Subject: Dual syringe pump for our chip test benches

Hello,

We build test benches for microfluidic chips, each fitted to one customer's laboratory. We need a dual syringe pump with a selector valve on each syringe and a touchscreen, 25 systems a year. It has to push liquid through a chip all day without the flow stopping.

The flow must be adjustable up to 8 mL/min, against up to 7 bar, in steps no coarser than 10 nL. Each syringe holds 0.5 mL. We may go to 1 mL later, at the same pressure, so the drives need the force for that. Each syringe must reach any of six lines. Our tubing is 1.6 mm with 1/4-28 flat-bottomed fittings. The liquids are watery: buffers, dilute acids, and bleach or peroxide for cleaning. Rooms are at 15 to 30 °C. If a seal wears, the leak has to show, and must not reach another line.

The bench leaves a space 350 mm wide, 280 mm deep and 400 mm high, not counting cord and tubing. One person carries the system in, so please stay under 7 kg. Power is 230 V, 120 W at most. Staff must see the liquid and get at the fittings with the pumps in place. They must also be able to change everything that wears in the liquid path on site, with hand tools and without taking the drives out. The screen should stand a 30 N push anywhere on its picture, and the system should not tip.

We are aiming at about €5,000 a system. I understand that you have machining, sheet metal, welding, printing and electronics assembly in house or close by, and suppliers for castings, mouldings, extrusions, springs, glass and catalogue parts.

Could you let us have a proposal?

Kind regards,
Purchasing, bench systems

The designer's answer:

**Flow that never stops**

The cheapest dual pump has one motor pushing one plunger while it pulls the other. Both then reverse at the same instant, and the flow stops there. So each syringe gets its own drive and its own valve, and the full one can start before the empty one ends.

At 8 mL/min a 0.5 mL syringe lasts 3.75 s. In that time the other must refill and turn its valve twice. I choose a 30 mm stroke and a 4.61 mm bore: 16.7 mm² × 30 mm = 500 µL. Refilling at 15 mm/s takes 2.0 s, and two half turns at 450°/s take 0.8 s. That leaves 0.95 s for acceleration and overlap.

The syringe stands upright with the valve straight above it, so air leaves first and the channel between them is short.

**Pushing the plunger**

At 7 bar the liquid pushes back with 0.7 MPa × 16.7 mm² = 12 N. A 1 mL syringe over the same stroke has 33 mm² and needs 23 N, plus friction.

The 10 nL step settles the gearing. A 200-step motor at 16 microsteps, directly on a Tr10 x 3 screw, moves 3/3200 mm a step, which is 15.6 nL: too coarse. A motor in line below would also need 38 mm, and only 25 mm is free between the pump and the lower rail. So the motor stands beside the screw, and a 16:48 toothed belt under the floor brings the step down to 5.2 nL.

The driver board caps the motor at an estimated 200 N on the plunger, and I size the structure for that. With the 0.5 mL syringe the controller sets a stall at about 45 N. Both figures assume greased screw and rods and are still to be tested.

The syringe is 28 mm ahead of the screw, so 200 N tries to tilt the carriage with 5.6 N m. Its bushes are 22 mm apart between centres and share 255 N over two rods. That bends a 6 mm rod, 69 mm free, to about 75 MPa at the ends of the stroke, which hardened steel takes easily. Thrust goes through a flanged ball bearing straight onto the floor. A wave washer at the top holds both bearings down with 30 N against an estimated 15 N refill pull.

Body, carriage and arm are milled from 6061. Fifty bodies a year don't pay for a casting tool, and the bearing and rod seats need machining in line anyway. In steel, body and arm would add about 0.85 kg a pump and bring the system to 7.7 kg. The body is open to the right and rear, so tools and grease get in once the guard is off.

**A valve that leaks outwards**

Twelve solenoid valves could do the switching, but they add heat, volume and cost. I use one rotary plug for each syringe: PTFE turning in a PP body with six ports on one level. PCTFE would bear more solvents, but the liquids are watery and PP costs far less. The price aim decides for PP.

The plug's outlet has 0.9 mm of seal above and below. Beyond lie drains to the outside. The next port is 2.9 mm away round the bore, so a worn plug leaks to where it is seen. A wave spring presses the plug home with 80 N and follows 0.5 mm of wear. It also limits pressure: on the 6 mm foot, 80 N / 28.3 mm² is 28 bar, and above that a bedded-in plug lifts and spills into the lower drain. Friction holds a new one somewhat longer. After 0.5 mm of wear the spring gives about 58 N, or 20 bar.

I estimate 0.2 N m to turn a new plug, and 0.255 N m if squeeze or friction is high. A 38 mm long motor gives 0.36 × 0.71 = 0.256 N m in microsteps, with nothing to spare. The 48 mm one gives 0.39 N m, enough to turn the valve without a gearbox.

PTFE would creep under a steel drive blade, so the plug's square head is pressed into a stainless cap that takes blade and spring. Blade and slot lie 1 mm off the axis, so a new head fits only one way round.

**Two pumps and a screen in 350 mm**

Mirrored pumps would look tidier, but they need two bodies and two arms at 25 a year each. Both are therefore the same hand, hung by their left sides from a frame of 30 mm slotted profile. A closed cabinet would hide the glass and block the fittings. The profile comes from stock, and the pumps can be shifted in its slots until they hang level.

The frame is 300 mm wide. A 7 inch screen 193 mm wide won't fit beside it within 350 mm, so it goes on top, leaning back 20°. Its shell and mount, the pump brackets and the supply tray are printed in PA12, which needs no tools.

Motors, belts, bearings, guide rods, glass, screen, computer, stop button and power supply are bought. The sealed 24 V supply lies in a tray between the feet and slides out to the rear. Mains ends inside that unit.

**Leads, assembly and service**

The valve motor's leads run over the arm and down its sloping back to the driver board. The plunger motor's leads stay inside the body. USB leads from the computer are clipped into the frame's rear slots.

The lower bearing and the carriage go into the body first, then rods, screw and upper bearing from above. Next come the complete arm, the belt with its motor slid forward, and the boards. Finished pumps are screwed to their brackets, get their guards and are hung on the frame. The stop button follows on its plate.

On site, two screws free the guard and a thumbscrew the plunger, and the syringe unscrews from the valve with a pin tool, which is still to be drawn. Two screws from below release the valve head with its plug. Motors and screw stay put.

**Answering the email**

- Unbroken flow to 8 mL/min: the timing allows it. Ripple at the changeover is to be tested. Running all day isn't shown: at full flow each pump makes 480 strokes each way and 960 half turns an hour, and an endurance run must set when tips and plugs are changed.
- 7 bar: the force is met. Seals are to be leak tested.
- 10 nL steps: met as commanded, 5.2 nL. Whether friction lets every single microstep through is to be tested. The nut's 0.05 mm of play is run through before a syringe takes over.
- 1 mL later: force met, 23 N plus friction against a 200 N cap. The larger glass needs its own head and seals, and at 16 microsteps its step would be 10.4 nL, just over the limit. The controller then sets 32, which command 5.2 nL.
- Six lines, 1/4-28: met.
- Liquids: met in the liquid path by choice of PP, PTFE and glass, with EPDM behind the syringe's seal. Strong solvents are excluded.
- 15 °C: cooling takes about 0.02 of the tip's 0.08 mm squeeze. To be tested. At 30 °C the tip swells instead, so its drag is to be measured there too.
- Leaks show: provided for by the drains. To be tested with a worn plug.
- Space: met, 306 wide, 276 deep and 352 mm high over caps and screen.
- Mass: met by estimate, 6.0 kg.
- 230 V, 120 W: met by estimate, because the computer turns only one valve at a time, as unbroken flow allows. Two pump peaks of 2.2 A at 24 V and the 15 W converter would add up to 121 W before the supply's own losses. With its valve at rest, a pump pushing 200 N at full speed needs 0.082 N m × 94 rad/s = 8 W from its plunger motor, and I allow 16 W with losses and board. That makes 53 + 16 + 15 = 84 W, or 97 W from the mains if the supply is 87% efficient. The draw is to be measured.
- Liquid visible: met only in part, through the clear guards. The last 7 mm of the stroke, 0.12 mL, is hidden in the syringe's steel head. Purchasing must say whether the lower 23 mm is enough; if not, the glass must sit less deep in the valve. Access to fittings is to be tested: the two rear ports of each valve face back under the arm and are reached from the side.
- Service on site: met with a 2 mm hexagon key once that pin tool is made, as all that wears in the liquid path sits in syringe and valve head.
- 30 N on the screen: by estimate the system doesn't tip. At the top of the picture the push tips with 7.4 N m, and 59 N × 0.155 m of weight holds 9.1. Feet 30 mm shorter at the rear would hold only 7.4 N m against 7.7. The centre of mass is an estimate, and the strength of the printed mount is to be tested.
- Price: not costed. Quotes must show before the offer whether it reaches €5,000. PP, same-hand pumps, stock profile, tool-free prints and the ungeared valve serve it.

Other weak spots can hurt someone. There is no pressure sensor, so a blocked line can reach about 21 bar before the drive stalls, and the tubing must bear that. So each line under pressure gets a relief valve set at 10 bar, which stays shut at 7. It belongs to the tubing and comes in the box, one for each such line on the bench. It isn't in the model yet. Its outlet drips into the waste in plain sight, so that a worn seat shows. Its fit for bleach is to be tested, and I'll hold the release for that.

The finger and its carriage could pinch a hand. A guard bent from 2 mm clear polycarbonate covers the finger's travel and most of the body's open right side; the last 14 mm stays open for air to the driver board. A finger fits through and can reach the carriage, so the guard must close that gap down to narrow air slots. The belt is open from below and needs a cover. The guard ends 5 mm below the valve, too little for a fingertip, and leaks drip out beside its floor. A stop command needs a working computer, so a stop button between the pumps cuts the 24 V to both. The computer stays on, and once the button is released the pumps wait for a start on the screen.

design.py (build123d, millimetres) builds the pieces and their assembly, and ends with product, the parts list, where each made piece names the folder of its shop programs. Its other words: bodies: what moves as one, the first standing still; joins: how the copies of a body hold; joints: a tree, each at 0 in the pose drawn; stops: copies that meet at the end of a range; couples: gears, screws, belts and cables; springs: their two ends; cables: drawn only; order: each copy with the way it comes from, and how far; show: about six seconds of the product at work; yearly: how many are made in a year; spec: the ratings, loads, sizes and flows of such a product; drives: what moves each axis; tools: tool points with their payload. Part 1 of 4:

FILE: design.py
"""Two-pump continuous-flow dosing system: two syringe pump modules with selector valves, in a profile frame under a touchscreen."""
import math
from typing import NamedTuple

from build123d import *


X, Y, Z = (1, 0, 0), (0, 1, 0), (0, 0, 1)
NX, NY, NZ = (-1, 0, 0), (0, -1, 0), (0, 0, -1)
PITCH = {2: 0.4, 2.5: 0.45, 3: 0.5, 4: 0.7, 8: 1.25}  # ISO metric coarse
LEAD_IN = 0.3  # chamfer at the mouth of a seat
DRILL_POINT = 140
INSERT_D, INSERT_L, INSERT_HOLE_L = 4, 4, 6  # brass heat-set insert M3

# Frame: profile 30 x 30, slot 8
PROFILE, PROFILE_R = 30, 2
SLOT_W, SLOT_LIP, SLOT_INNER, SLOT_STRAIGHT, SLOT_DEEP = 8.2, 2.1, 16.5, 4.7, 9
CORE_D, CORNER_VOID_D, CORNER_VOID_AT = 6.8, 4.2, 11.6
FRAME_W, FRAME_H = 300, 275
FOOT_FRONT = 97  # ahead of the uprights
FOOT_L = 270  # at 240 a push of 30 N on the top of the picture tips the system
INNER_X = 45
OUTER_X = (FRAME_W - PROFILE) / 2
UPRIGHT_X = (-OUTER_X, -INNER_X, INNER_X, OUTER_X)
UPRIGHT_L, RAIL_L = FRAME_H - 2 * PROFILE, FRAME_W - 2 * PROFILE
FRAME_SCREW, FRAME_SCREW_L, FRAME_TAP_L = 8, 16, 18  # their heads lie in the slots
KEY_HOLE_D = 7  # for the hexagon key
CAP_T, CAP_R = 3, 2.5
CAP_PEG_D, CAP_PEG_L, CAP_KEY_D, CAP_KEY_L = 6.6, 10.5, 3.8, 4
CAP_PRONG_T, CAP_SLIT, CAP_BARB, CAP_BARB_W, CAP_BARB_FROM, CAP_BARB_TO = 1, 1.6, 0.5, 2, 6.5, 9.6
CAP_POCKET_DEEP, CAP_POCKET_GAP = 1.8, 0.8  # the prong starts on the floor of a pocket in the cap's back
CATCH_D, CATCH_AT, CATCH_DEEP = 4, 8, 14  # takes the cap's barb, in the underside
HAMMER_L, HAMMER_W, HAMMER_B, HAMMER_BEVEL, HAMMER_NECK = 16, 7.8, 4.2, 1.8, 1.6

# Pump module: its origin is on the syringe's axis, level with the body's underside
PUMP_X, PUMP_Y, PUMP_Z = 90, -27, 55
STROKE = 30
CARRIAGE_LOW = 10.5  # underside of the carriage with the syringe full
LIFTED = (29, 5)  # left and right plunger, above that
BODY_LEFT, BODY_RIGHT, BODY_FRONT, BODY_BACK, BODY_H = -25, 23.5, 15, 94, 81
BODY_W, BODY_MID = BODY_RIGHT - BODY_LEFT, (BODY_RIGHT + BODY_LEFT) / 2
DECK_T, FRONT_T, SIDE_T, BODY_R = 6, 4, 3, 6
BODY_INNER_R = 4.2  # R3 is beyond the reach of its cutter
ROOF_Z = BODY_H - DECK_T
CORNER_RIB_T, CORNER_RIB_OUT, CORNER_RIB_Z, CORNER_RIB_RAMP = 1, 2.4, (22, 56), 3  # between the front wall and the left wall
WINDOW_W, WINDOW_R, WINDOW_LOW, WINDOW_STEP, WINDOW_DEEP = 15, 2.6, 1.5, 4.5, 8.5  # the finger's slot
NOTCH_Y, NOTCH_W, NOTCH_DEEP, NOTCH_R = 38, 10, 5, 1.6
VENT_H, VENT_R = 3.2, 1.1  # cable way under the roof
MOUNT_Y = (37.8, 37.8 + 25.4)  # four M3 on 25.4 x 75
MOUNT_Z = (DECK_T / 2, DECK_T / 2 + 75)
ARM_SCREW_Y = (56, 78)
ARM_DOWELS = ((-12, 70), (12, 70))
ARM_DOWEL_D, ARM_DOWEL_L, ARM_DOWEL_SEAT = 3, 8, 3.95
KEY_WAY_D = 6.4  # the arm's screws are reached through the floor

# NEMA 17 motors
MOTOR_W, MOTOR_PITCH, MOTOR_PILOT, MOTOR_PILOT_H, MOTOR_THREAD_L = 42.3, 31, 22, 2, 4.5
MOTOR_FRONT, MOTOR_REAR, MOTOR_CAP_CUT, MOTOR_STACK_CUT = 8, 9.5, 4, 6.5
SEAM_PITCH, SEAM_W, SEAM_DEEP = 2, 0.3, 0.15  # seams of the stator's laminations: every fourth
SHAFT_D, SHAFT_FLAT, SHAFT_FLAT_L, ROTOR_D = 5, 2, 12, 25.6
VALVE_MOTOR_L, VALVE_SHAFT_L, DRIVE_MOTOR_L, DRIVE_SHAFT_L = 47.5, 15, 38, 19
VALVE_OUTLET, DRIVE_OUTLET, OUTLET_OUT = 4, 33.5, 1  # the leads' grommet: from the flange, and proud of the case
MOTOR_HOLES = [(sx * MOTOR_PITCH / 2, sy * MOTOR_PITCH / 2) for sx in (-1, 1) for sy in (-1, 1)]
MOTOR_SLOT_W, TENSION, SLACKEN = 3.4, 1, 4.5  # the drive motor slides back to tighten the belt, and forward until the belt slips over its pulley's flange
MOTOR_SLIDE, MOTOR_SLIDE_MID = TENSION + SLACKEN, (TENSION - SLACKEN) / 2

# Plunger drive: belt GT2 16:48, lead screw Tr10 x 3; 1 mm a motor turn, 96,000 microsteps a stroke
# Screw, nut and guide rods are put together with a film of PTFE grease, which is renewed through the body's open side
SCREW_Y = 28
BELT_PITCH, BELT_W, BELT_TEETH, BELT_BACK, BELT_LAND = 2, 6, 73, 0.376, 0.254
BELT_TOOTH = ((0.216, 0.706), (0.481, 0.471), (0.68, 0))
SMALL_TEETH, LARGE_TEETH, SMALL_FLANGE, LARGE_FLANGE = 16, 48, 14, 35
PULLEY_FACE, PULLEY_H, BELT_Z = 7, 11.5, -7.25
SMALL_R, LARGE_R = (n * BELT_PITCH / math.tau for n in (SMALL_TEETH, LARGE_TEETH))
BELT_FREE = BELT_TEETH * BELT_PITCH - math.pi * (SMALL_R + LARGE_R)
CENTRES = (BELT_FREE + math.sqrt(BELT_FREE**2 - 8 * (LARGE_R - SMALL_R) ** 2)) / 4
BELT_SLANT = math.asin((SMALL_R - LARGE_R) / CENTRES)
BELT_RUN = CENTRES * math.cos(BELT_SLANT)
MOTOR_Y = SCREW_Y + CENTRES
SCREW_D, SCREW_LEAD, SCREW_ROOT_D, SCREW_ROOT_W, SCREW_ANGLE = 10, 3, 6.5, 0.96, 30
JOURNAL_D, COLLAR_D, COLLAR_L, JOURNAL_FLAT_L = 5, 6.4, 1, 9
BEARING_D, BEARING_W, BEARING_RING_D, BEARING_FLANGE_D, BEARING_FLANGE_T = 13, 4, 7.6, 15, 1  # 695 and F695
GROUND_D, GROUND_L, PULLEY_END_D = 5.003, 4.5, 4.98  # the inner rings sit on k5; the lower one slips over the pulley's end
CLIP_D, CLIP_T, CLIP_GROOVE_W, CLIP_Z = 13.6, 1, 1.1, ROOF_Z + BEARING_W  # DIN 472 13 x 1
PRELOAD_D, PRELOAD_BORE, PRELOAD_H = 12.8, 10.2, 0.6  # under the circlip a wave washer presses both bearings down with 30 N, twice the pull of a refill
CLIP_UNDERSIDE = CLIP_Z + CLIP_GROOVE_W - CLIP_T
SCREW_BOTTOM, SCREW_SEAT, SCREW_TOP = BELT_Z - PULLEY_H / 2, DECK_T + BEARING_FLANGE_T, CLIP_UNDERSIDE - PRELOAD_H
SCREW_SHOULDER = SCREW_TOP - BEARING_W
ROD_D, ROD_L, ROD_X = 6, 80, 13.5  # a reamer of 5 can't pass both decks in line
ROD_SEAT, LEDGE = 5.15, 0.5  # a rod slips through the roof and is pressed into the floor; rods and dowels stop on the ledge of a drill so much under their reamer
DOWEL_PRESS, DOWEL_PLAY, BEARING_PLAY = 0.02, 0.02, 0.01  # reamers under and over size; the outer rings slide in H7
BUSH_D, BUSH_L, BUSH_PLAY, BUSH_PRESS = 8, 8, 0.1, 0.04  # pressing closes the bore, and leaves 0.05 of play
NUT_D, NUT_L, NUT_PRESS, NUT_GROOVE_D, NUT_GROOVE_W = 14, 12, 0.04, 13, 3.4
NUT_BORE, NUT_ROOT_D, NUT_ROOT_W, NUT_CHAMFER = 7.2, 10.5, 1.02, 1.2  # Tr10 x 3, with 0.05 of end play, which the controller runs through before a syringe takes over

# Carriage: z from its underside
CARRIAGE_LEFT, CARRIAGE_RIGHT, CARRIAGE_FRONT, CARRIAGE_BACK, CARRIAGE_H = -20.7, 22.5, 20, 38.5, 30
CARRIAGE_R, TONGUE_R, SCREW_WAY_D = 1, 2.6, 11
FINGER_W, FINGER_TIP, FINGER_LOW, FINGER_HIGH, FINGER_R, GUSSET_Y = 13, -9.5, 2, 10, 5, 9
FINGER_MID = (FINGER_LOW + FINGER_HIGH) / 2
FIN_T, FIN_FRONT, FIN_LOW, FIN_HEEL, FIN_HIGH = 2.5, 30.5, -14.5, -4, 32.5  # its tail dips through the floor, and its heel is the lower stop
FIN_SLOT_X, FIN_SLOT_W, FIN_SLOT_L, FIN_SLOT_DEEP = -20.2, 5, 5, DECK_T + 0.3
SCALE_W, SCALE_T = 4, 1  # poles of 2 mm; it runs four poles past the sensor at each end of the stroke
READER_Y, READER_Z = FIN_FRONT + SCALE_W / 2, 34
STOP_AT, STOP_L, OVERRUN = (6, 36), 10, 0.1  # home: the carriage meets a set screw in the roof, set so that the plunger's tip stays 0.1 off the sealing plug
STOP_Z = CARRIAGE_LOW + STROKE + OVERRUN + CARRIAGE_H
THUMB_D, THUMB_H, THUMB_M, THUMB_L, THUMB_NECK_D, THUMB_NECK_L = 11, 4, 3, 8, 2.3, 1.2
THUMB_CUP_D = 1.8  # its cup point grips the plunger's ball

# Finger guard, bent from clear sheet: it ends 5 mm under the valve, and leaks run out beside its floor
GUARD_T, GUARD_BEND, GUARD_INNER_X, GUARD_FRONT, GUARD_LEFT = 2, 1.5, 11, -17.5, -22
GUARD_SIDE_GAP, GUARD_BACK = 1.5, 80  # along the body's open side; behind it air reaches the driver board
GUARD_LOW, GUARD_TOP, GUARD_FLOOR_BACK = 2, 78, 14
GUARD_SCREW_X, GUARD_SCREW_Z = 18.5, 40

# Syringe, 500 microlitres
BARREL_D, BARREL_BORE, BARREL_LOW, BARREL_EDGE = 10, 4.61, 53, 0.4
BARREL_LEAD_IN = 0.15  # both mouths are polished, and let the lips in unhurt
PLUNGER_D, PLUNGER_FOOT, PLUNGER_L = 4, 4.2, 39.1
BALL_D, PLUNGER_NECK_D, PLUNGER_NECK_R = 3.96, 2.6, 0.5  # the foot is a ball, so the rod lines up with the barrel before it is clamped
STUB_D, STUB_L, BARB_D, BARB_Z, BARB_L = 2.56, 4, 2.9, 1.2, 1  # the stub bottoms in the tip, and its barb holds 40 N
TIP_D, TIP_L, TIP_WAIST_D, TIP_BORE, TIP_NOSE = 4.69, 6, 4.5, 2.5, 0.2
TIP_LIPS, TIP_LIP, TIP_LIP_PITCH = 3, 0.3, 0.8  # they seal by 0.08 of squeeze, of which cooling to 15 C takes 0.02
HEAD_D, HEAD_PITCH, HEAD_L, HEAD_NOSE_D, HEAD_NOSE_L, HEAD_BOND = 14, 1, 10.9, 12.6, 2, 0.1  # the barrel is bonded in on a mandrel
HEAD_NOTCH_W, HEAD_NOTCH_H = 2, 1.2  # for the pin tool
SEAL_L, SEAL_FLANGE_T = 4, 0.8  # the sealing plug has the tip's lips, and a flange between the glass and the valve
SEAL_SQUEEZE = 0.04  # finger-tight, the head's thread clamps that flange by so much; at 0.1 the head's nose stops it
ORING_D, ORING_CORD, GLAND_D, GLAND_H = 6, 1, 8.6, 0.7  # the O-ring lies on the glass too, squeezed 20 to 30%, and backs both faces of the flange; the bond is outside it
HEAD_SEAT = HEAD_L - GLAND_H + SEAL_FLANGE_T

# Valve arm
ARM_FRONT, ARM_TOP, SHELF_T, ARM_TOP_BACK, ARM_HEEL = -21, 129.5, 10, 65.5, 82.5
SHELF_Z = ARM_TOP - SHELF_T
BASE_FRONT, BASE_TOP = 43, 87
RIB_T, RIB_FRONT, RIB_NOSE, RIB_NOSE_R, RIB_FOOT_R = 10, 47, 14, 3.5, 2
RIB_CHAMFER, RIB_CHAMFER_LOW, RIB_CHAMFER_RUN_OUT = 1.2, 92, 0.8
ARCH_Y, ARCH_Z, ARCH_R = 28.5, 90.5, 21.5
ARCH_CORNER_R = 3.2
HAUNCH_Z, HAUNCH_FROM, HAUNCH_TO, HAUNCH_BACK, SCOOP_BACK, SCOOP_R = 114.5, 20, 26, 46, 62.5, 5.5
BEVEL_DEEP = 14  # the scoop's flared mouth; each outline: front top, crown, back top, back bottom, sole, front bottom
BEVEL_OUTER = ((5, 118.5), (41, 121), (62.5, 109), (62.5, 94), (53, 87.5), (5, 87.5))
BEVEL_INNER = ((5, 110), (37, 111), (47, 104), (47, 98), (41, 93), (5, 93))
ARM_SIDE_HOLE = (75, 100)
ARM_CABLE_HOLE, ARM_CABLE_D = (-11, 27.5), 7  # the encoder's plug passes
SPIGOT_D, SPIGOT_H, SEAT_PLAY = 18, 2, 0.05
MOTOR_SCREW_SUNK = 3.5

# Valve: the one-channel head; six ports 1/4-28 UNF, flat-bottomed, on one level
SPACER_H, SPACER_BACK, SPACER_R, SPACER_ROOM_D, SPACER_FLOOR = 12.5, 9.5, 1, 15.5, 4.5
VALVE_D, VALVE_H = 29, 24
VALVE_TOP = SHELF_Z - SPACER_H
VALVE_Z = VALVE_TOP - VALVE_H
PORTS, PORT_D, PORT_PITCH, PORT_CORE, PORT_THREAD_L, PORT_L = 6, 6.35, 25.4 / 28, 5.45, 5.5, 7
PORT_Z = 16  # above the valve's underside
CHANNEL_D = 0.5
VALVE_BOLT_R, VALVE_BOLT_AT, VALVE_PIN_AT, VALVE_PIN_D, VALVE_PIN_L = 11.5, (150, 330), 270, 2.5, 6
VALVE_PIN_PROUD = 1.5  # the blade is 2.2 deep in the plug's cap before the pin meets the valve
SPACER_BOLT_R, SPACER_BOLT_AT, SPACER_BOLT_SUNK = 11, (30, 210), 4.5
PLUG_D, PLUG_SQUEEZE, PLUG_Z, PLUG_AT = 7, 0.04, 13, 300  # each plug is finished to its measured bore; as drawn its outlet faces port 1
PLUG_TRAVEL = 0.5  # so far the plug can follow its wear; then its cap lands in the body, and the drain shows that the head is spent
MOUTH_W, MOUTH_DEEP = 1, 0.5  # the outlet ends in an upright slot, which keeps the whole port open over that travel and 4 degrees either way
PLUG_LAND = 0.9  # the least seal above and below that slot; beyond lie the drains, and the next port is three times as far
PLUG_FOOT_D, PLUG_FOOT_L = 6, 0.7  # the foot seals on the bore's floor, and the gutter round it is open to the lower drain
LAND_LOW, LAND_HIGH = PORT_Z - MOUTH_W / 2 - PLUG_LAND, PORT_Z + PLUG_TRAVEL + MOUTH_W / 2 + PLUG_LAND
PLUG_LEAD_IN, PLUG_ROOM_D = 0.4, 12.6
PLUG_ROOM_Z = LAND_HIGH + PLUG_LEAD_IN
DRAIN_D, DRAIN_AT, DRAIN_Z = 1, 90, (PLUG_Z + 0.4, PLUG_ROOM_Z + 0.4)  # what passes the foot or a land runs out at the back, below the encoder
SQUARE_W, SQUARE_L, SQUARE_PRESS = 8, 4.2, 0.06  # the plug's square head is pressed into a steel cap, which takes blade and spring
SQUARE_R, SQUARE_KEY_R, SQUARE_VENT = 1.1, 2.5, 0.2  # one rounder corner clocks it, and the air leaves along the corners
PLUG_CAP_D, PLUG_CAP_ROOF, PLUG_NECK_D, PLUG_NECK_L, PLUG_PLAY = 12, 1, 9.8, 4.5, 0.4
PLUG_CAP_Z, PLUG_CAP_SHOULDER = PLUG_ROOM_Z + PLUG_TRAVEL, SQUARE_L + PLUG_CAP_ROOF
PLUG_CAP_L = PLUG_CAP_SHOULDER + PLUG_NECK_L
# A wave spring presses the plug home with 80 N: 2.8 MPa on its foot. The PTFE spreads under that load and keeps over 1 MPa on the ports when its squeeze has worn off
SPRING_D, SPRING_BORE, SPRING_H, SPRING_PLAY, THRUST_T = 14, 10, 3.15, 0.2, 0.5
REGISTER_D, REGISTER_H, REGISTER_DEEP = 16, 1, 1.2  # centres the valve on the spacer
THRUST_Z = VALVE_Z + PLUG_CAP_Z + PLUG_CAP_SHOULDER
SPRING_TOP = THRUST_Z + THRUST_T + SPRING_H
BLADE_D, BLADE_T, BLADE_L, BLADE_PLAY, BLADE_GAP = 9.6, 2.4, 4, 0.1, 0.3  # the plug is free to lift by that gap
BLADE_Y, BLADE_CHAMFER, CAP_SLOT_CHAMFER = 1, 0.7, 0.5  # blade and slot lie off the axis, so a head goes on one way only
COUPLING_D, COUPLING_HUB_D, COUPLING_HUB_Z, COUPLING_L, COUPLING_SCREW_Z = 9.96, 12, 7.2, 17.2, 9.5
COUPLING_Z = VALVE_Z + PLUG_CAP_Z + PLUG_CAP_L + BLADE_GAP - BLADE_L
COUPLING_BORE_L = 11
MAGNET_D, MAGNET_BORE, MAGNET_H = 14, 10, 3  # its angle to the blade is taught to the controller once, at the leak test
HALL_Z, HALL_WINDOW_D = 113.5, 4

# Boards: u runs to the module's left, v up
BOARD_T, BOARD_GAP, DRIVER_LOW, BOARD_R, BOARD_HOLE_U = 1.6, 6, -22, 1, 19.25
BOARD_HOLES = [(s * BOARD_HOLE_U, v) for s in (-1, 1) for v in MOUNT_Z]
SENSOR_T, SENSOR_FROM, SENSOR_TO, SENSOR_H, SENSOR_HOLE_U, SENSOR_SOCKET_U = 1.6, -7.5, 13, 10, 4.5, 9.5
READER_WINDOW_R, READER_WINDOWS = 1.1, ((0, 4, 9), (9.9, 5.8, 8))  # along the board, width, height
READER_SUNK, READER_PLAY = 1.3, 0.3  # the reader lies in a pocket, with its sensor 0.9 off the scale
READER_RELIEF, READER_RELIEF_FROM, READER_BOSS_D = 0.5, -2.5, 4.6  # it bears only round its screws, where it has no copper
JACK_V, JACK_AXIS, JACK_LEG_D = -11, 6.5, 1.6
JACK_LEGS = [(BODY_W / 2 - back, JACK_V + aside) for back, aside in ((13.7, 0), (7.7, 0), (10.7, 4.7))]
VALVE_MOTOR_U, VALVE_SENSOR_U, USB_U = 9.2, -1.4, -10  # sockets along the top edge
DRIVE_MOTOR_AT, READER_AT, STACK_AT = (-6.5, 67), (13, 57), (-19.5, 40)
HEAT_SINKS_AT, HEAT_SINK, HEAT_SINK_BASE, HEAT_SINK_FINS, HEAT_SINK_FIN_T = ((DRIVE_MOTOR_AT[0], -5.5), (VALVE_MOTOR_U, 70)), (9, 8, 10), 1.5, 5, 0.8
STACK_PINS, STACK_PITCH, STACK_BASE = 9, 2, 1.6
# Sockets: width, thickness, length; mouth width, thickness, depth
PH_UPRIGHT, PH_FLAT, PH_MOUTH = (9.9, 4.5, 6), (11.9, 5.5, 6), (8.9, 3.4, 4.9)  # JST PH, 4 poles
SH_SOCKET, SH_MOUTH = (6, 2.9, 4.25), (5, 1.9, 3)  # JST SH, 4 poles
MINI_SOCKET, MINI_MOUTH = (7.7, 4, 9.2), (6.8, 3, 7)  # USB mini-B
A_MOUTH, MICRO_MOUTH, C5_MOUTH = (12, 4.5, 9), (6.9, 1.8, 4), (20, 13, 14)  # USB-A, USB micro-B, IEC 60320 C5
JACK_SOCKET, JACK_D, JACK_DEEP = (9, 11, 14.4), 5.5, 9  # DC 5.5 x 2.1
WIRE_GRIP, MINI_GRIP, A_GRIP, MICRO_GRIP, C5_GRIP = 2, (11, 7, 22), (15, 7.5, 28), (10.5, 6.5, 20), (23, 17, 25)
ELBOW_AT, ELBOW_L = 11, 15  # the DC plug's lead
CONTACT_GRIP = 0.04  # a plug's contacts press so far

# Pump bracket, in the module's coordinates
BRACKET_T, BRACKET_LOW, BRACKET_TOP, BRACKET_BACK = 5, -1.5, 83.5, 70
EAR_W, EAR_R, EARS, EAR_SCREW_Z = 25, 2, ((5.5, 32), (43.5, BRACKET_TOP)), (14.5, 52.5, 74.5)
EAR_SCREW_X, EAR_Y = BODY_LEFT - BRACKET_T - PROFILE / 2, -PUMP_Y - BRACKET_T
RELIEF_DEEP = 2.4  # clears the reader

# Stop button: its plate is screwed to the left inner upright, and holds it between the pumps
BUTTON_Z, BUTTON_D, BUTTON_HEAD_D, BUTTON_NECK_L, BUTTON_DEEP = 112, 22, 40, 14, 42
BUTTON_NUT_D, BUTTON_NUT_H, BUTTON_PITCH = 28, 5, 1.5
BUTTON_PLATE_T, BUTTON_PLATE_X, BUTTON_PLATE_H, BUTTON_SCREW_Z = 3, (-58, 22), 44, (-14, 14)

# Touchscreen: origin in the middle of the glass, z toward the user
SCREEN_Y, SCREEN_Z, SCREEN_LEAN = -51, 299.5, 20
GLASS_W, GLASS_H, GLASS_T, GLASS_R, VIEW_W, VIEW_H = 193, 111, 1.5, 7, 154, 86
PANEL_W, PANEL_H, PANEL_T, PANEL_BOSS = 165, 100, 6, 8.5
PANEL_HOLES = [(sx * 126.2 / 2, sy * 65.65 / 2) for sx in (-1, 1) for sy in (-1, 1)]
PI_HOLES = [(sx * 58 / 2, sy * 49 / 2) for sx in (-1, 1) for sy in (-1, 1)]
PI_LEFT, PI_L, PI_W, PI_Z, PI_PORTS_X, ADAPTER_L, ADAPTER_Z = -32.5, 85, 56, -21.6, 54.5, 65, -9
PI_TOP = PI_Z - BOARD_T
PI_USB_Y, PI_USB_Z = (-19, -1), (PI_TOP - 4, PI_TOP - 12.3)
PI_POWER_X, PI_POWER_Z = -22, PI_TOP - 1.4
PIN_PITCH, PIN_W, PIN_L, PIN_BASE, JUMPER_L = 2.54, 0.64, 6, 2.5, 14  # 2.54 mm headers, and the crimp housings of the touchscreen's 5 V lead
GPIO_PINS, GPIO_Y, DISPLAY_HEADER_Y = 20, -24.5, -12
SHELL_T, SHELL_DEEP = 2, 10.5
HUMP_LEFT, HUMP_RIGHT, HUMP_H, HUMP_DEEP, HUMP_R, HUMP_FLOOR = -42, 58, 72, 48, 5, 3
WEDGE_W, WEDGE_FROM, WEDGE_TO, WEDGE_DROP, WEDGE_FLANGE_L, WEDGE_FLANGE_T = 60, -32, 24, 28, 26, 5
WEDGE_HOLES = [(sx * 24, y) for sx in (-1, 1) for y in (-20, 10)]
WEDGE_SCREW_X, WEDGE_POCKET_W, WEDGE_POCKET_Y = 10, 34, 6

# Supply box: it hangs between the feet and slides out to the rear
TRAY_FRONT, TRAY_BACK, TRAY_LOW, TRAY_TOP, TRAY_T, TRAY_END_T, LID_T, TRAY_R = 31, 141, 1, 29, 2.4, 3, 3, 2
TRAY_L, TRAY_FLOOR, TRAY_SCREW_Y, PAD_Z, ENTRY_Z = RAIL_L - 1, 3, (52, 120), 8, 16  # the converter's leads pass over the heads of its screws
TRAY_EAR_W, TRAY_EAR_T = 16, 4
LID_HOLES = [(sx * 110, y) for sx in (-1, 1) for y in (TRAY_FRONT + 6, TRAY_BACK - 6)]
SUPPLY_LEFT, SUPPLY_FRONT, SUPPLY_L, SUPPLY_W, SUPPLY_H, SUPPLY_PLAY = -95, 37, 150, 66, 24, 1
KERB_T, KERB_H, FOAM = 2, 4, (100, 40, 3)  # 2 mm are free over the supply, and a foam pad under the lid takes them up
SUPPLY_Y, SUPPLY_Z = SUPPLY_FRONT + SUPPLY_W / 2, TRAY_FLOOR + SUPPLY_H / 2
TERMINAL_AT, TERMINAL_SIZE, TERMINAL_ENTRY = (-52, 121), (24, 26, 14), 7
CONVERTER_AT, CONVERTER_SIZE = (4, 114), (44, 18, 14)
LUG_L, LUG_T = 8, 3.5
LID_WAYS = ((-98, 128), (72, 128), (47, 114), (-24, 121))  # left pump, right pump, computer, stop button
LID_WAY_D = 8
CORD_X, CORD_D, CORD_HOLE, CORD_FLATS, CORD_SLOT = 99, 6, 12, 10.8, 6.5
LEAD_D, WIRE_D, SENSOR_LEAD_D = 3.5, 1.2, 1.5
LEAD_CLIPS = ((INNER_X, 225, Z), (-12, FRAME_H - PROFILE / 2, X), (OUTER_X, 232, Z))  # in the rear slots: x, z and the slot's way


class Bore(NamedTuple):
    """A hole from a point along a direction. kind: drill, flat (flat-bottomed), ream or tap. A blind reamed or tapped one is drilled deeper, to pilot."""
    kind: str
    at: tuple
    along: tuple
    d: float
    depth: float
    pilot: float = 0
    lead: float = 0
    stock: float = 0.2  # what the reamer takes

    @property
    def core(self):
        return {"tap": self.d - PITCH.get(self.d, 0), "ream": round(self.d - self.stock, 1)}.get(self.kind, self.d)

    def drilled(self):
        """The same hole before it is reamed."""
        return self._replace(kind="drill", d=self.core, lead=self.lead + (self.d - self.core) / 2)


def polar(r, degrees, z=0):
    return r * math.cos(math.radians(degrees)), r * math.sin(math.radians(degrees)), z


def point_of(d):
    return d / 2 / math.tan(math.radians(DRILL_POINT / 2))


def facing(at, along, x=None):
    """A place whose z points along a direction."""
    return Location(Plane(origin=at, x_dir=x, z_dir=along))


def block(x0, x1, y0, y1, z0, z1, mode=Mode.ADD):
    with Locations(((x0 + x1) / 2, (y0 + y1) / 2, (z0 + z1) / 2)):
        Box(abs(x1 - x0), abs(y1 - y0), abs(z1 - z0), mode=mode)


def post(at, along, d, length, mode=Mode.ADD):
    with Locations(facing(at, along)):
        Cylinder(d / 2, length, align=(Align.CENTER, Align.CENTER, Align.MIN), mode=mode)


def turn(profile, place=Location(), mode=Mode.ADD):
    """Revolves an outline of (diameter, z) about the z of a place."""
    with BuildSketch(Plane(place * Plane.XZ.location)) as half:
        Polygon(*[(d / 2, z) for d, z in profile], align=None)
    revolve(half.sketch, Axis(place.position, Plane(place).z_dir), mode=mode)


def slab(plane, at, w, h, r, amount, mode=Mode.ADD):
    """A rounded rectangle, extruded from a plane."""
    with BuildSketch(plane) as outline:
        with Locations(at):
            RectangleRounded(w, h, r)
    extrude(outline.sketch, amount, dir=plane.z_dir, mode=mode)


def drill(bores):
    for b in bores:
        wall = [(b.d + 2 * b.lead, 0), (b.d, b.lead)] if b.lead else [(b.d, 0)]
        end = [(b.core, b.depth), (b.core, b.pilot), (0, b.pilot + point_of(b.core))] if b.pilot else [(0, b.depth)]
        turn([(0, 0), *wall, (b.d, b.depth), *end], facing(b.at, b.along), Mode.SUBTRACT)


def countersink(at, along, m, depth):
    """For an ISO 10642 head."""
    head, clear = 2.24 * m, {3: 3.4, 4: 4.5}[m]
    turn([(0, 0), (head, 0), (clear, (head - clear) / 2), (clear, depth), (0, depth)], facing(at, along), Mode.SUBTRACT)


def near(shapes, *spots):
    return [min(shapes, key=lambda s: (s.center() - Vector(spot)).length) for spot in spots]


# ---------------------------------------------------------------- frame
def profile_section():
    half, floor = PROFILE / 2, SLOT_INNER / 2 - (SLOT_DEEP - SLOT_STRAIGHT)
    side = [(half, SLOT_W / 2), (half - SLOT_LIP, SLOT_W / 2), (half - SLOT_LIP, SLOT_INNER / 2), (half - SLOT_STRAIGHT, SLOT_INNER / 2), (half - SLOT_DEEP, floor)]
    with BuildSketch() as section:
        RectangleRounded(PROFILE, PROFILE, PROFILE_R)
        with PolarLocations(0, 4):
            Polygon(*side, *[(x, -y) for x, y in reversed(side)], align=None, mode=Mode.SUBTRACT)
        fillet([v for v in section.vertices() if abs(min(abs(v.X), abs(v.Y)) - SLOT_W / 2) < 0.01], 0.5)
        Circle(CORE_D / 2, mode=Mode.SUBTRACT)
        with GridLocations(2 * CORNER_VOID_AT, 2 * CORNER_VOID_AT, 2, 2):
            Circle(CORNER_VOID_D / 2, mode=Mode.SUBTRACT)
    return section.sketch


def end_threads(length):
    return [Bore("tap", (0, 0, 0), Z, FRAME_SCREW, FRAME_TAP_L), Bore("tap", (0, 0, length), NZ, FRAME_SCREW, FRAME_TAP_L)]


def key_hole(z, along=Y):
    return Bore("drill", (-along[0] * PROFILE / 2, -along[1] * PROFILE / 2, z), along, KEY_HOLE_D, PROFILE)


def catch_holes(length, under):
    return [Bore("drill", (0, under * PROFILE / 2, z), (0, -under, 0), CATCH_D, CATCH_DEEP) for z in (CATCH_AT, length - CATCH_AT)]


FOOT_BORES = [key_hole(FOOT_FRONT + PROFILE / 2, along) for along in (X, Y)] + catch_holes(FOOT_L, 1)
LOWER_RAIL_BORES = end_threads(RAIL_L) + [key_hole(RAIL_L / 2 + x) for x in (-INNER_X, INNER_X)]
TOP_RAIL_BORES = [key_hole(FRAME_W / 2 + x) for x in UPRIGHT_X] + catch_holes(FRAME_W, -1)
UPRIGHT_BORES = end_threads(UPRIGHT_L)


def member(length, bores):
    section = profile_section()
    with BuildPart() as bar:
        extrude(section, length, dir=Z)
        drill(bores)
    return bar.part


def make_foot():
    return member(FOOT_L, FOOT_BORES)


def make_lower_rail():
    return member(RAIL_L, LOWER_RAIL_BORES)


def make_top_rail():
    return member(FRAME_W, TOP_RAIL_BORES)


def make_upright():
    return member(UPRIGHT_L, UPRIGHT_BORES)


def make_end_cap():
    r = CAP_PEG_D / 2
    with BuildPart() as cap:
        slab(Plane.XY, (0, 0), PROFILE, PROFILE, CAP_R, CAP_T)
        fillet(cap.edges().group_by(Axis.Z)[-1], 1)
        block(r - CAP_PRONG_T - CAP_SLIT, r + CAP_POCKET_GAP, -r, r, 0, CAP_POCKET_DEEP, Mode.SUBTRACT)  # round the prong's root
        turn([(0, CAP_POCKET_DEEP), (CAP_PEG_D, CAP_POCKET_DEEP), (CAP_PEG_D, 1 - CAP_PEG_L), (CAP_PEG_D - 1, -CAP_PEG_L), (0, -CAP_PEG_L)])
        block(r - CAP_PRONG_T - CAP_SLIT, r - CAP_PRONG_T, -r, r, -CAP_PEG_L, CAP_POCKET_DEEP, Mode.SUBTRACT)  # frees the prong
        with BuildSketch(Plane.XZ):  # its barb
            Polygon((r - 0.5, -CAP_BARB_FROM), (r - 0.5, -CAP_BARB_TO), (r + CAP_BARB, -CAP_BARB_FROM - 0.5), (r + CAP_BARB, -CAP_BARB_FROM), align=None)
        extrude(amount=CAP_BARB_W / 2, both=True)
        for s in (-1, 1):  # keys in two corner voids
            turn([(0, 0), (CAP_KEY_D, 0), (CAP_KEY_D, 0.5 - CAP_KEY_L), (CAP_KEY_D - 1, -CAP_KEY_L), (0, -CAP_KEY_L)], Pos(s * CORNER_VOID_AT, s * CORNER_VOID_AT))
    return cap.part


def make_pump_bracket():
    outside = BODY_LEFT - BRACKET_T
    with BuildPart() as bracket:
        with BuildSketch(Plane.YZ.offset(outside)) as cheek:
            Polygon((BODY_FRONT, BRACKET_LOW), (BRACKET_BACK, BRACKET_LOW), (BRACKET_BACK, BRACKET_TOP), (BODY_FRONT, BRACKET_TOP), align=None)
            fillet(near(cheek.vertices(), (BODY_FRONT, BRACKET_TOP), (BRACKET_BACK, BRACKET_TOP)), BODY_R)
        extrude(amount=BRACKET_T)
        for low, high in EARS:
            with BuildSketch(Plane.XZ.offset(-EAR_Y)) as ear:
                Polygon((outside - EAR_W, low), (outside, low), (outside, high), (outside - EAR_W, high), align=None)
                fillet(ear.vertices().group_by(Axis.X)[0], EAR_R)
            extrude(amount=-BRACKET_T)
        for z in EAR_SCREW_Z:
            countersink((EAR_SCREW_X, EAR_Y, z), Y, 4, BRACKET_T)
        for y in MOUNT_Y:
            for z in MOUNT_Z:
                countersink((outside, y, z), X, 3, BRACKET_T)
        slab(Plane.YZ.offset(BODY_LEFT), (READER_Y + (SENSOR_FROM + SENSOR_TO) / 2, READER_Z), SENSOR_TO - SENSOR_FROM + 2, SENSOR_H + 2, 1, -RELIEF_DEEP, Mode.SUBTRACT)
    return bracket.part


def make_stop_plate():
    """Its origin is behind the middle of the button."""
    left, right = BUTTON_PLATE_X
    with BuildPart() as plate:
        slab(Plane.XY, ((left + right) / 2, 0), right - left, BUTTON_PLATE_H, EAR_R, BUTTON_PLATE_T)
        drill([Bore("drill", (0, 0, 0), Z, BUTTON_D + 0.3, BUTTON_PLATE_T)] + [Bore("drill", (-INNER_X, z, 0), Z, 4.5, BUTTON_PLATE_T) for z in BUTTON_SCREW_Z])
    return plate.part


# ---------------------------------------------------------------- plunger drive
BODY_BORES = [
    *[Bore("ream", (0, SCREW_Y, z), NZ, BEARING_D + BEARING_PLAY, DECK_T, lead=lead) for z, lead in ((BODY_H, LEAD_IN), (DECK_T, 0))],
    *[Bore("ream", (s * ROD_X, SCREW_Y, DECK_T), NZ, ROD_D - DOWEL_PRESS, ROD_SEAT, DECK_T, stock=LEDGE) for s in (-1, 1)],
    *[Bore("ream", (s * ROD_X, SCREW_Y, BODY_H), NZ, ROD_D + DOWEL_PLAY, DECK_T, lead=LEAD_IN) for s in (-1, 1)],
    *[Bore("ream", (x, y, BODY_H), NZ, ARM_DOWEL_D - DOWEL_PRESS, ARM_DOWEL_SEAT, DECK_T + 0.5, LEAD_IN, LEDGE) for x, y in ARM_DOWELS],
    Bore("tap", (*STOP_AT, BODY_H), NZ, 3, DECK_T),
    *[Bore("tap", (s * GUARD_SCREW_X, BODY_FRONT, GUARD_SCREW_Z), Y, 3, FRONT_T) for s in (-1, 1)],
    *[Bore("drill", (0, y, BODY_H), NZ, 4.5, DECK_T) for y in ARM_SCREW_Y],
    *[Bore("tap", (BODY_LEFT, y, z), X, 3, 6, 7.2) for y in MOUNT_Y for z in MOUNT_Z],
    *[Bore("tap", (BODY_RIGHT - NOTCH_DEEP * (y < BASE_FRONT and z > ROOF_Z), y, z), NX, 3, 6, 7.2) for y in MOUNT_Y for z in MOUNT_Z],
    *[Bore("tap", (BODY_MID - u, BODY_BACK, v), NY, 3, 5.4, 6.4) for u, v in BOARD_HOLES],
    *[Bore("tap", (BODY_LEFT + READER_SUNK, READER_Y + s * SENSOR_HOLE_U, READER_Z), X, 2, SIDE_T - READER_SUNK) for s in (-1, 1)],
]


def body_side():
    with BuildSketch() as side:
        Polygon((BODY_FRONT, 0), (BODY_BACK, 0), (BODY_BACK, BODY_H), (BODY_FRONT, BODY_H), align=None)
        fillet(near(side.vertices(), (BODY_FRONT, BODY_H)), BODY_R)
    return side.sketch


def body_room():
    """The side view of the body's hollow, open to the rear."""
    with BuildSketch() as room:
        Polygon((BODY_FRONT + FRONT_T, DECK_T), (BODY_BACK + 20, DECK_T), (BODY_BACK + 20, ROOF_Z), (BODY_FRONT + FRONT_T, ROOF_Z), align=None)
        fillet(room.vertices().group_by(Axis.X)[0], BODY_INNER_R)
    return room.sketch


def corner_rib():
    wall, (low, high) = BODY_FRONT + FRONT_T, CORNER_RIB_Z
    feet = [(wall, low - CORNER_RIB_RAMP), (wall, high + CORNER_RIB_RAMP)]
    with BuildSketch() as rib:
        Polygon((wall - 1, DECK_T), (wall, DECK_T), feet[0], (wall + CORNER_RIB_OUT, low), (wall + CORNER_RIB_OUT, high), feet[1], (wall, ROOF_Z), (wall - 1, ROOF_Z), align=None)
        fillet(near(rib.vertices(), *feet), BODY_INNER_R)
    return rib.sketch


def reader_pocket(start, boss=False):
    """In the left wall, from a place along the board to past its socket."""
    end = SENSOR_TO + READER_PLAY
    with BuildSketch() as pocket:
        with Locations((READER_Y + (start + end) / 2, READER_Z)):
            RectangleRounded(end - start, SENSOR_H + 2 * READER_PLAY, READER_WINDOW_R)
        if boss:
            with Locations((READER_Y + SENSOR_HOLE_U, READER_Z)):
                Circle(READER_BOSS_D / 2, mode=Mode.SUBTRACT)
    return pocket.sketch


def motor_opening():
    """In the floor: the motor's pilot slides in it, and a key passes to the arm's screws."""
    with BuildSketch() as opening:
        with Locations((0, MOTOR_Y + MOTOR_SLIDE_MID)):
            SlotCenterToCenter(MOTOR_SLIDE, MOTOR_PILOT + 0.2, rotation=90)
        with Locations(*[(0, y) for y in ARM_SCREW_Y]):
            Circle(KEY_WAY_D / 2)
    return opening.sketch


def make_drive_body():
    side, room, rib, opening = body_side(), body_room(), corner_rib(), motor_opening()
    pocket, relief = reader_pocket(SENSOR_FROM - READER_PLAY), reader_pocket(READER_RELIEF_FROM, boss=True)
    with BuildPart() as body:
        extrude(Plane.YZ.offset(BODY_LEFT) * side, BODY_W, dir=X)
        extrude(Plane.YZ.offset(BODY_LEFT + SIDE_T) * room, BODY_W, dir=X, mode=Mode.SUBTRACT)
        extrude(Plane.YZ.offset(BODY_LEFT + SIDE_T) * rib, CORNER_RIB_T, dir=X)
        front = Plane.XZ.offset(-BODY_FRONT)
        slab(front, (0, (WINDOW_LOW + ROOF_Z) / 2), WINDOW_W, ROOF_Z - WINDOW_LOW, WINDOW_R, -WINDOW_STEP, Mode.SUBTRACT)
        slab(front, (0, BODY_H / 2), WINDOW_W, ROOF_Z - DECK_T, WINDOW_R, -WINDOW_DEEP, Mode.SUBTRACT)
        slab(Plane.XY.offset(ROOF_Z), (BODY_RIGHT, NOTCH_Y), 2 * NOTCH_DEEP, NOTCH_W, NOTCH_R, DECK_T, Mode.SUBTRACT)
        left = Plane.YZ.offset(BODY_LEFT)
        slab(left, (NOTCH_Y, ROOF_Z - VENT_H / 2), NOTCH_W, VENT_H, VENT_R, SIDE_T, Mode.SUBTRACT)
        extrude(left * pocket, READER_SUNK, dir=X, mode=Mode.SUBTRACT)
        extrude(left * relief, READER_SUNK + READER_RELIEF, dir=X, mode=Mode.SUBTRACT)
        for u, w, h in READER_WINDOWS:
            slab(left, (READER_Y + u, READER_Z), w, h, READER_WINDOW_R, SIDE_T, Mode.SUBTRACT)
        slab(Plane.XY, (FIN_SLOT_X, READER_Y), FIN_SLOT_W, FIN_SLOT_L, READER_WINDOW_R, FIN_SLOT_DEEP, Mode.SUBTRACT)
        extrude(opening, DECK_T, dir=Z, mode=Mode.SUBTRACT)
        with BuildSketch():
            with Locations(*[(x, MOTOR_Y + MOTOR_SLIDE_MID + y) for x, y in MOTOR_HOLES]):
                SlotCenterToCenter(MOTOR_SLIDE, MOTOR_SLOT_W, rotation=90)
        extrude(amount=DECK_T, mode=Mode.SUBTRACT)
        drill(BODY_BORES)
        post((0, SCREW_Y, CLIP_Z), Z, CLIP_D, CLIP_GROOVE_W, Mode.SUBTRACT)
    return body.part


CARRIAGE_BORES = [
    *[Bore("ream", (s * ROD_X, SCREW_Y, CARRIAGE_H), NZ, BUSH_D, CARRIAGE_H, lead=LEAD_IN) for s in (-1, 1)],
    Bore("drill", (0, SCREW_Y, CARRIAGE_H), NZ, SCREW_WAY_D, CARRIAGE_H, lead=LEAD_IN),
    Bore("flat", (0, SCREW_Y, 0), Z, NUT_D, NUT_L, lead=LEAD_IN),
    Bore("flat", (0, 0, FINGER_HIGH), NZ, PLUNGER_D, FINGER_HIGH - PLUNGER_FOOT, lead=LEAD_IN),
    Bore("tap", (0, FINGER_TIP, FINGER_MID), Y, THUMB_M, -FINGER_TIP - 1),
    Bore("tap", (0, CARRIAGE_BACK, NUT_L / 2), NY, 3, CARRIAGE_BACK - SCREW_Y - NUT_D / 2 + 0.5),
]


def carriage_plan():
    w = FINGER_W / 2
    with BuildSketch() as plan:
        Polygon((CARRIAGE_LEFT, CARRIAGE_FRONT), (-w, CARRIAGE_FRONT), (-w, FINGER_TIP), (w, FINGER_TIP), (w, CARRIAGE_FRONT), (CARRIAGE_RIGHT, CARRIAGE_FRONT),
                (CARRIAGE_RIGHT, CARRIAGE_BACK), (CARRIAGE_LEFT, CARRIAGE_BACK), align=None)
        fillet([v for v in plan.vertices() if abs(v.X) > FINGER_W], CARRIAGE_R)
        fillet(near(plan.vertices(), (-w, FINGER_TIP), (w, FINGER_TIP)), FINGER_R)
        fillet(near(plan.vertices(), (-w, CARRIAGE_FRONT), (w, CARRIAGE_FRONT)), TONGUE_R)
    return plan.sketch


def make_carriage():
    plan, ahead = carriage_plan(), FINGER_TIP - 1
    with BuildPart() as carriage:
        block(CARRIAGE_LEFT, CARRIAGE_LEFT + FIN_T, FIN_FRONT, CARRIAGE_BACK, FIN_HEEL, FIN_HIGH)  # carries the encoder's scale
        block(CARRIAGE_LEFT, CARRIAGE_LEFT + FIN_T, FIN_FRONT, FIN_FRONT + SCALE_W, FIN_LOW, FIN_HEEL)
        with BuildSketch(Plane.YZ):
            Polygon((ahead, FINGER_LOW), (GUSSET_Y, FINGER_LOW), (GUSSET_Y + FINGER_LOW, 0), (CARRIAGE_BACK, 0), (CARRIAGE_BACK, CARRIAGE_H), (BODY_FRONT, CARRIAGE_H),
                    (BODY_FRONT, FINGER_HIGH + BODY_FRONT - GUSSET_Y), (GUSSET_Y, FINGER_HIGH), (ahead, FINGER_HIGH), align=None)
        extrude(amount=BODY_W / 2, both=True)
        extrude(Pos(0, 0, FIN_LOW) * plan, FIN_HIGH - FIN_LOW, dir=Z, mode=Mode.INTERSECT)
        drill(CARRIAGE_BORES)
        for s in (-1, 1):
            turn([(0, 0), (BUSH_D + 2 * LEAD_IN, 0), (BUSH_D, LEAD_IN), (0, LEAD_IN)], Pos(s * ROD_X, SCREW_Y), Mode.SUBTRACT)
    return carriage.part


THREAD_FROM, THREAD_TO = SCREW_SEAT + COLLAR_L, ROOF_Z - COLLAR_L
THREAD_CHAMFER, CENTRE_DEEP = 1, 1.5
GROUND_FROM = SCREW_SEAT - GROUND_L


def lead_screw_outline(stock=0):
    """stock: what is left on the diameter of the bearings' seats for grinding."""
    seat = GROUND_D + stock
    return [(0, SCREW_BOTTOM), (PULLEY_END_D - 2 * LEAD_IN, SCREW_BOTTOM), (PULLEY_END_D, SCREW_BOTTOM + LEAD_IN), (PULLEY_END_D, GROUND_FROM), (seat, GROUND_FROM + LEAD_IN), (seat, SCREW_SEAT),
            (COLLAR_D, SCREW_SEAT), (COLLAR_D, THREAD_FROM), (SCREW_D - 2 * THREAD_CHAMFER, THREAD_FROM), (SCREW_D, THREAD_FROM + THREAD_CHAMFER), (SCREW_D, THREAD_TO - THREAD_CHAMFER),
            (SCREW_D - 2 * THREAD_CHAMFER, THREAD_TO), (COLLAR_D, THREAD_TO), (COLLAR_D, SCREW_SHOULDER), (seat, SCREW_SHOULDER), (seat, SCREW_TOP - LEAD_IN - stock / 2),
            (GROUND_D - 2 * LEAD_IN, SCREW_TOP), (0, SCREW_TOP)]


def thread_groove(root_d, root_w, open_d):
    """One turn of a trapezoidal groove, from its floor to where it is open."""
    root, crest = root_d / 2, open_d / 2
    mouth = root_w / 2 + abs(crest - root) * math.tan(math.radians(SCREW_ANGLE / 2))
    with BuildPart() as one_turn:
        with BuildLine() as path:
            Helix(SCREW_LEAD, SCREW_LEAD, root)
        with BuildSketch(Plane.XZ):
            Polygon((root, -root_w / 2), (crest, -mouth), (crest, mouth), (root, root_w / 2), align=None)
        sweep(path=path.line, is_frenet=True)
    return one_turn.part


def make_lead_screw():
    groove = thread_groove(SCREW_ROOT_D, SCREW_ROOT_W, SCREW_D + 0.4)
    with BuildPart() as screw:
        turn(lead_screw_outline())
        for z, way in ((SCREW_BOTTOM, Z), (SCREW_TOP, NZ)):  # centre holes, 60 degrees
            turn([(0, 0), (2 * CENTRE_DEEP * math.tan(math.radians(30)), 0), (0, CENTRE_DEEP)], facing((0, 0, z), way), Mode.SUBTRACT)
        for k in range(-1, round((THREAD_TO - THREAD_FROM) / SCREW_LEAD) + 1):
            add(Pos(0, 0, THREAD_FROM + k * SCREW_LEAD) * groove, mode=Mode.SUBTRACT)
        block(-JOURNAL_D, JOURNAL_D, -JOURNAL_D, -SHAFT_FLAT, SCREW_BOTTOM, SCREW_BOTTOM + JOURNAL_FLAT_L, Mode.SUBTRACT)  # for the pulley's set screw
    return screw.part


NUT_SEAT_D, NUT_MOUTH_D = NUT_D + NUT_PRESS, NUT_ROOT_D + 0.3
NUT_GROOVE = ((NUT_L - NUT_GROOVE_W) / 2, (NUT_L + NUT_GROOVE_W) / 2)
NUT_OUTSIDE = [(NUT_SEAT_D - 0.6, 0), (NUT_SEAT_D, 0.3), (NUT_SEAT_D, NUT_GROOVE[0]), (NUT_GROOVE_D, NUT_GROOVE[0]), (NUT_GROOVE_D, NUT_GROOVE[1]), (NUT_SEAT_D, NUT_GROOVE[1]),
               (NUT_SEAT_D, NUT_L - 0.5), (NUT_SEAT_D - 1, NUT_L)]
NUT_INSIDE = [(NUT_MOUTH_D, NUT_L), (NUT_BORE, NUT_L - NUT_CHAMFER), (NUT_BORE, NUT_CHAMFER), (NUT_MOUTH_D, 0)]


def make_lead_nut():
    groove = thread_groove(NUT_ROOT_D, NUT_ROOT_W, NUT_BORE - 0.4)
    with BuildPart() as nut:
        turn(NUT_OUTSIDE + NUT_INSIDE)
        for k in range(-1, NUT_L // SCREW_LEAD + 1):
            add(Pos(0, 0, k * SCREW_LEAD) * groove, mode=Mode.SUBTRACT)
    return nut.part


THUMB_TIP_Y = -math.sqrt(BALL_D**2 - THUMB_CUP_D**2) / 2
THUMBSCREW = [(0, THUMB_CUP_D / 2 - THUMB_L), (THUMB_CUP_D, -THUMB_L), (THUMB_M - 0.8, -THUMB_L), (THUMB_M, 0.4 - THUMB_L), (THUMB_M, -THUMB_NECK_L), (THUMB_NECK_D, -THUMB_NECK_L), (THUMB_NECK_D, 0),
              (THUMB_D - 0.8, 0), (THUMB_D, 0.4), (THUMB_D, THUMB_H - 0.4), (THUMB_D - 0.8, THUMB_H), (0, THUMB_H)]  # the head's rim is knurled


def make_thumbscrew():
    with BuildPart() as screw:
        turn(THUMBSCREW)
    return screw.part


def guard_plan():
    """The guard from above: round the finger, and back along the body's open side."""
    t, w, ahead, side = GUARD_T, GUARD_INNER_X, BODY_FRONT - GUARD_T, BODY_RIGHT + GUARD_SIDE_GAP
    inside = [(-w - t, ahead), (w + t, ahead), (side, BODY_FRONT), (w, GUARD_FRONT + t), (-w, GUARD_FRONT + t)]
    outside = [(-w - t, GUARD_FRONT), (w + t, GUARD_FRONT), (side + t, ahead), (w, BODY_FRONT), (-w, BODY_FRONT)]
    with BuildSketch() as plan:
        Polygon((GUARD_LEFT, BODY_FRONT), (GUARD_LEFT, ahead), inside[0], outside[0], outside[1], inside[1], outside[2], (side + t, GUARD_BACK), (side, GUARD_BACK),
                inside[2], outside[3], inside[3], inside[4], outside[4], align=None)
        fillet(near(plan.vertices(), *inside), GUARD_BEND)
        fillet(near(plan.vertices(), *outside), GUARD_BEND + t)
    return plan.sketch


def make_finger_guard():
    plan, t, above = guard_plan(), GUARD_T, GUARD_LOW + GUARD_BEND + GUARD_T
    with BuildPart() as guard:
        extrude(Pos(0, 0, above) * plan, GUARD_TOP - above, dir=Z)
        with BuildSketch(Plane.YZ) as floor:  # folded back from the front
            Polygon((GUARD_FRONT, above), (GUARD_FRONT, GUARD_LOW), (GUARD_FLOOR_BACK, GUARD_LOW), (GUARD_FLOOR_BACK, GUARD_LOW + t), (GUARD_FRONT + t, GUARD_LOW + t), (GUARD_FRONT + t, above), align=None)
            fillet(near(floor.vertices(), (GUARD_FRONT + t, GUARD_LOW + t)), GUARD_BEND - 0.01)
            fillet(near(floor.vertices(), (GUARD_FRONT, GUARD_LOW)), GUARD_BEND + t - 0.01)
        extrude(amount=GUARD_INNER_X - GUARD_BEND, both=True)
        drill([Bore("drill", (s * GUARD_SCREW_X, BODY_FRONT - t, GUARD_SCREW_Z), Y, 3.4, t) for s in (-1, 1)])
    return guard.part

# ---------------------------------------------------------------- syringe
BALL_Z, PLUNGER_NECK_TOP, PLUNGER_END = FINGER_MID - PLUNGER_FOOT, FINGER_HIGH - PLUNGER_FOOT, PLUNGER_L + STUB_L
BARB_FROM, BARB_TO = PLUNGER_L + BARB_Z, PLUNGER_L + BARB_Z + BARB_L
STUB_END = [(BARB_D, BARB_FROM + 0.2), (STUB_D, BARB_TO), (STUB_D, PLUNGER_END - 0.3), (STUB_D - 0.3, PLUNGER_END)]
BALL_FLAT_R = math.sqrt((BALL_D / 2) ** 2 - BALL_Z**2)
NECK_SLANT = math.asin((PLUNGER_NECK_D / 2 + PLUNGER_NECK_R) / (BALL_D / 2 + PLUNGER_NECK_R))  # where the ball blends into the neck, from the axis
PLUNGER_NECK_Z = BALL_Z + (BALL_D / 2 + PLUNGER_NECK_R) * math.cos(NECK_SLANT)


def make_plunger_rod():
    r, neck, blend = BALL_D / 2, PLUNGER_NECK_D / 2, PLUNGER_NECK_R
    ball_end = (r * math.sin(NECK_SLANT), BALL_Z + r * math.cos(NECK_SLANT))
    with BuildPart() as rod:
        with BuildSketch(Plane.XZ):
            with BuildLine():
                ThreePointArc((BALL_FLAT_R, 0), (r, BALL_Z), ball_end)
                RadiusArc(ball_end, (neck, PLUNGER_NECK_Z), blend)
                Line((neck, PLUNGER_NECK_Z), (neck, PLUNGER_NECK_TOP - blend))
                RadiusArc((neck, PLUNGER_NECK_TOP - blend), (neck + blend, PLUNGER_NECK_TOP), blend)
                Polyline((neck + blend, PLUNGER_NECK_TOP), (PLUNGER_D / 2, PLUNGER_NECK_TOP), (PLUNGER_D / 2, PLUNGER_L), (0, PLUNGER_L), (0, 0), (BALL_FLAT_R, 0))
            make_face()
        revolve(axis=Axis.Z)
        turn([(0, PLUNGER_L), (STUB_D, PLUNGER_L), (STUB_D, BARB_FROM), (BARB_D, BARB_FROM), *STUB_END, (0, PLUNGER_END)])
    return rod.part


LIP_TOPS = [TIP_L - TIP_NOSE - k * TIP_LIP_PITCH for k in range(TIP_LIPS)]
TIP_GROOVES = [(top, top + TIP_LIP_PITCH - TIP_LIP) for top in LIP_TOPS[1:]]
PLUNGER_TIP = [(0, 0), (TIP_WAIST_D, 0), (TIP_WAIST_D, LIP_TOPS[-1] - TIP_LIP), (TIP_D, LIP_TOPS[-1] - TIP_LIP), (TIP_D, LIP_TOPS[0]), (TIP_D - 2 * TIP_NOSE, TIP_L), (0, TIP_L)]
TIP_SOCKET = Bore("flat", (0, 0, 0), Z, TIP_BORE, STUB_L, lead=0.1)


def between_lips(grooves):
    for low, high in grooves:
        turn([(TIP_WAIST_D, low), (TIP_D + 1, low), (TIP_D + 1, high), (TIP_WAIST_D, high)], mode=Mode.SUBTRACT)


def make_plunger_tip():
    with BuildPart() as tip:
        turn(PLUNGER_TIP)
        between_lips(TIP_GROOVES)
        drill([TIP_SOCKET])
        post((0, 0, BARB_Z), Z, BARB_D, BARB_L, Mode.SUBTRACT)  # for the barb
    return tip.part


HEAD_SOCKET_D, HEAD_SOCKET_L = BARREL_D + HEAD_BOND, HEAD_L - GLAND_H
HEAD_OUTSIDE = [(HEAD_D, 0), (HEAD_D, HEAD_L - HEAD_NOSE_L - 0.7), (HEAD_NOSE_D, HEAD_L - HEAD_NOSE_L), (HEAD_NOSE_D, HEAD_L - 0.3), (HEAD_NOSE_D - 0.6, HEAD_L)]
HEAD_GLAND = [(GLAND_D + 0.3, HEAD_L), (GLAND_D, HEAD_L - 0.15)]
HEAD_SOCKET = [(GLAND_D, HEAD_SOCKET_L), (HEAD_SOCKET_D, HEAD_SOCKET_L), (HEAD_SOCKET_D, 0.3), (HEAD_SOCKET_D + 0.6, 0)]
BARREL_L = VALVE_Z + HEAD_SOCKET_L - BARREL_LOW


def make_syringe_barrel():
    with BuildPart() as barrel:
        post((0, 0, 0), Z, BARREL_D, BARREL_L)
        chamfer(barrel.edges().filter_by(GeomType.CIRCLE), BARREL_EDGE)
        post((0, 0, 0), Z, BARREL_BORE, BARREL_L, Mode.SUBTRACT)
        chamfer(barrel.edges().filter_by(GeomType.CIRCLE).sort_by(SortBy.RADIUS)[:2], BARREL_LEAD_IN)
    return barrel.part


def make_syringe_head():
    with BuildPart() as head:
        turn(HEAD_OUTSIDE + HEAD_GLAND + HEAD_SOCKET)
        block(-HEAD_D, HEAD_D, -HEAD_NOTCH_W / 2, HEAD_NOTCH_W / 2, 0, HEAD_NOTCH_H, Mode.SUBTRACT)
    return head.part


SEAL_STUB_L = SEAL_L - SEAL_FLANGE_T
SEAL_GROOVES = [(TIP_L - high, TIP_L - low) for low, high in TIP_GROOVES] + [(TIP_L - LIP_TOPS[-1] + TIP_LIP, SEAL_STUB_L)]
SEALING_PLUG = [(CHANNEL_D, 0), (TIP_D - 2 * TIP_NOSE, 0), (TIP_D, TIP_NOSE), (TIP_D, SEAL_STUB_L), (ORING_D, SEAL_STUB_L), (ORING_D, SEAL_L), (CHANNEL_D, SEAL_L)]


def make_sealing_plug():
    with BuildPart() as plug:
        turn(SEALING_PLUG)
        between_lips(SEAL_GROOVES)
    return plug.part
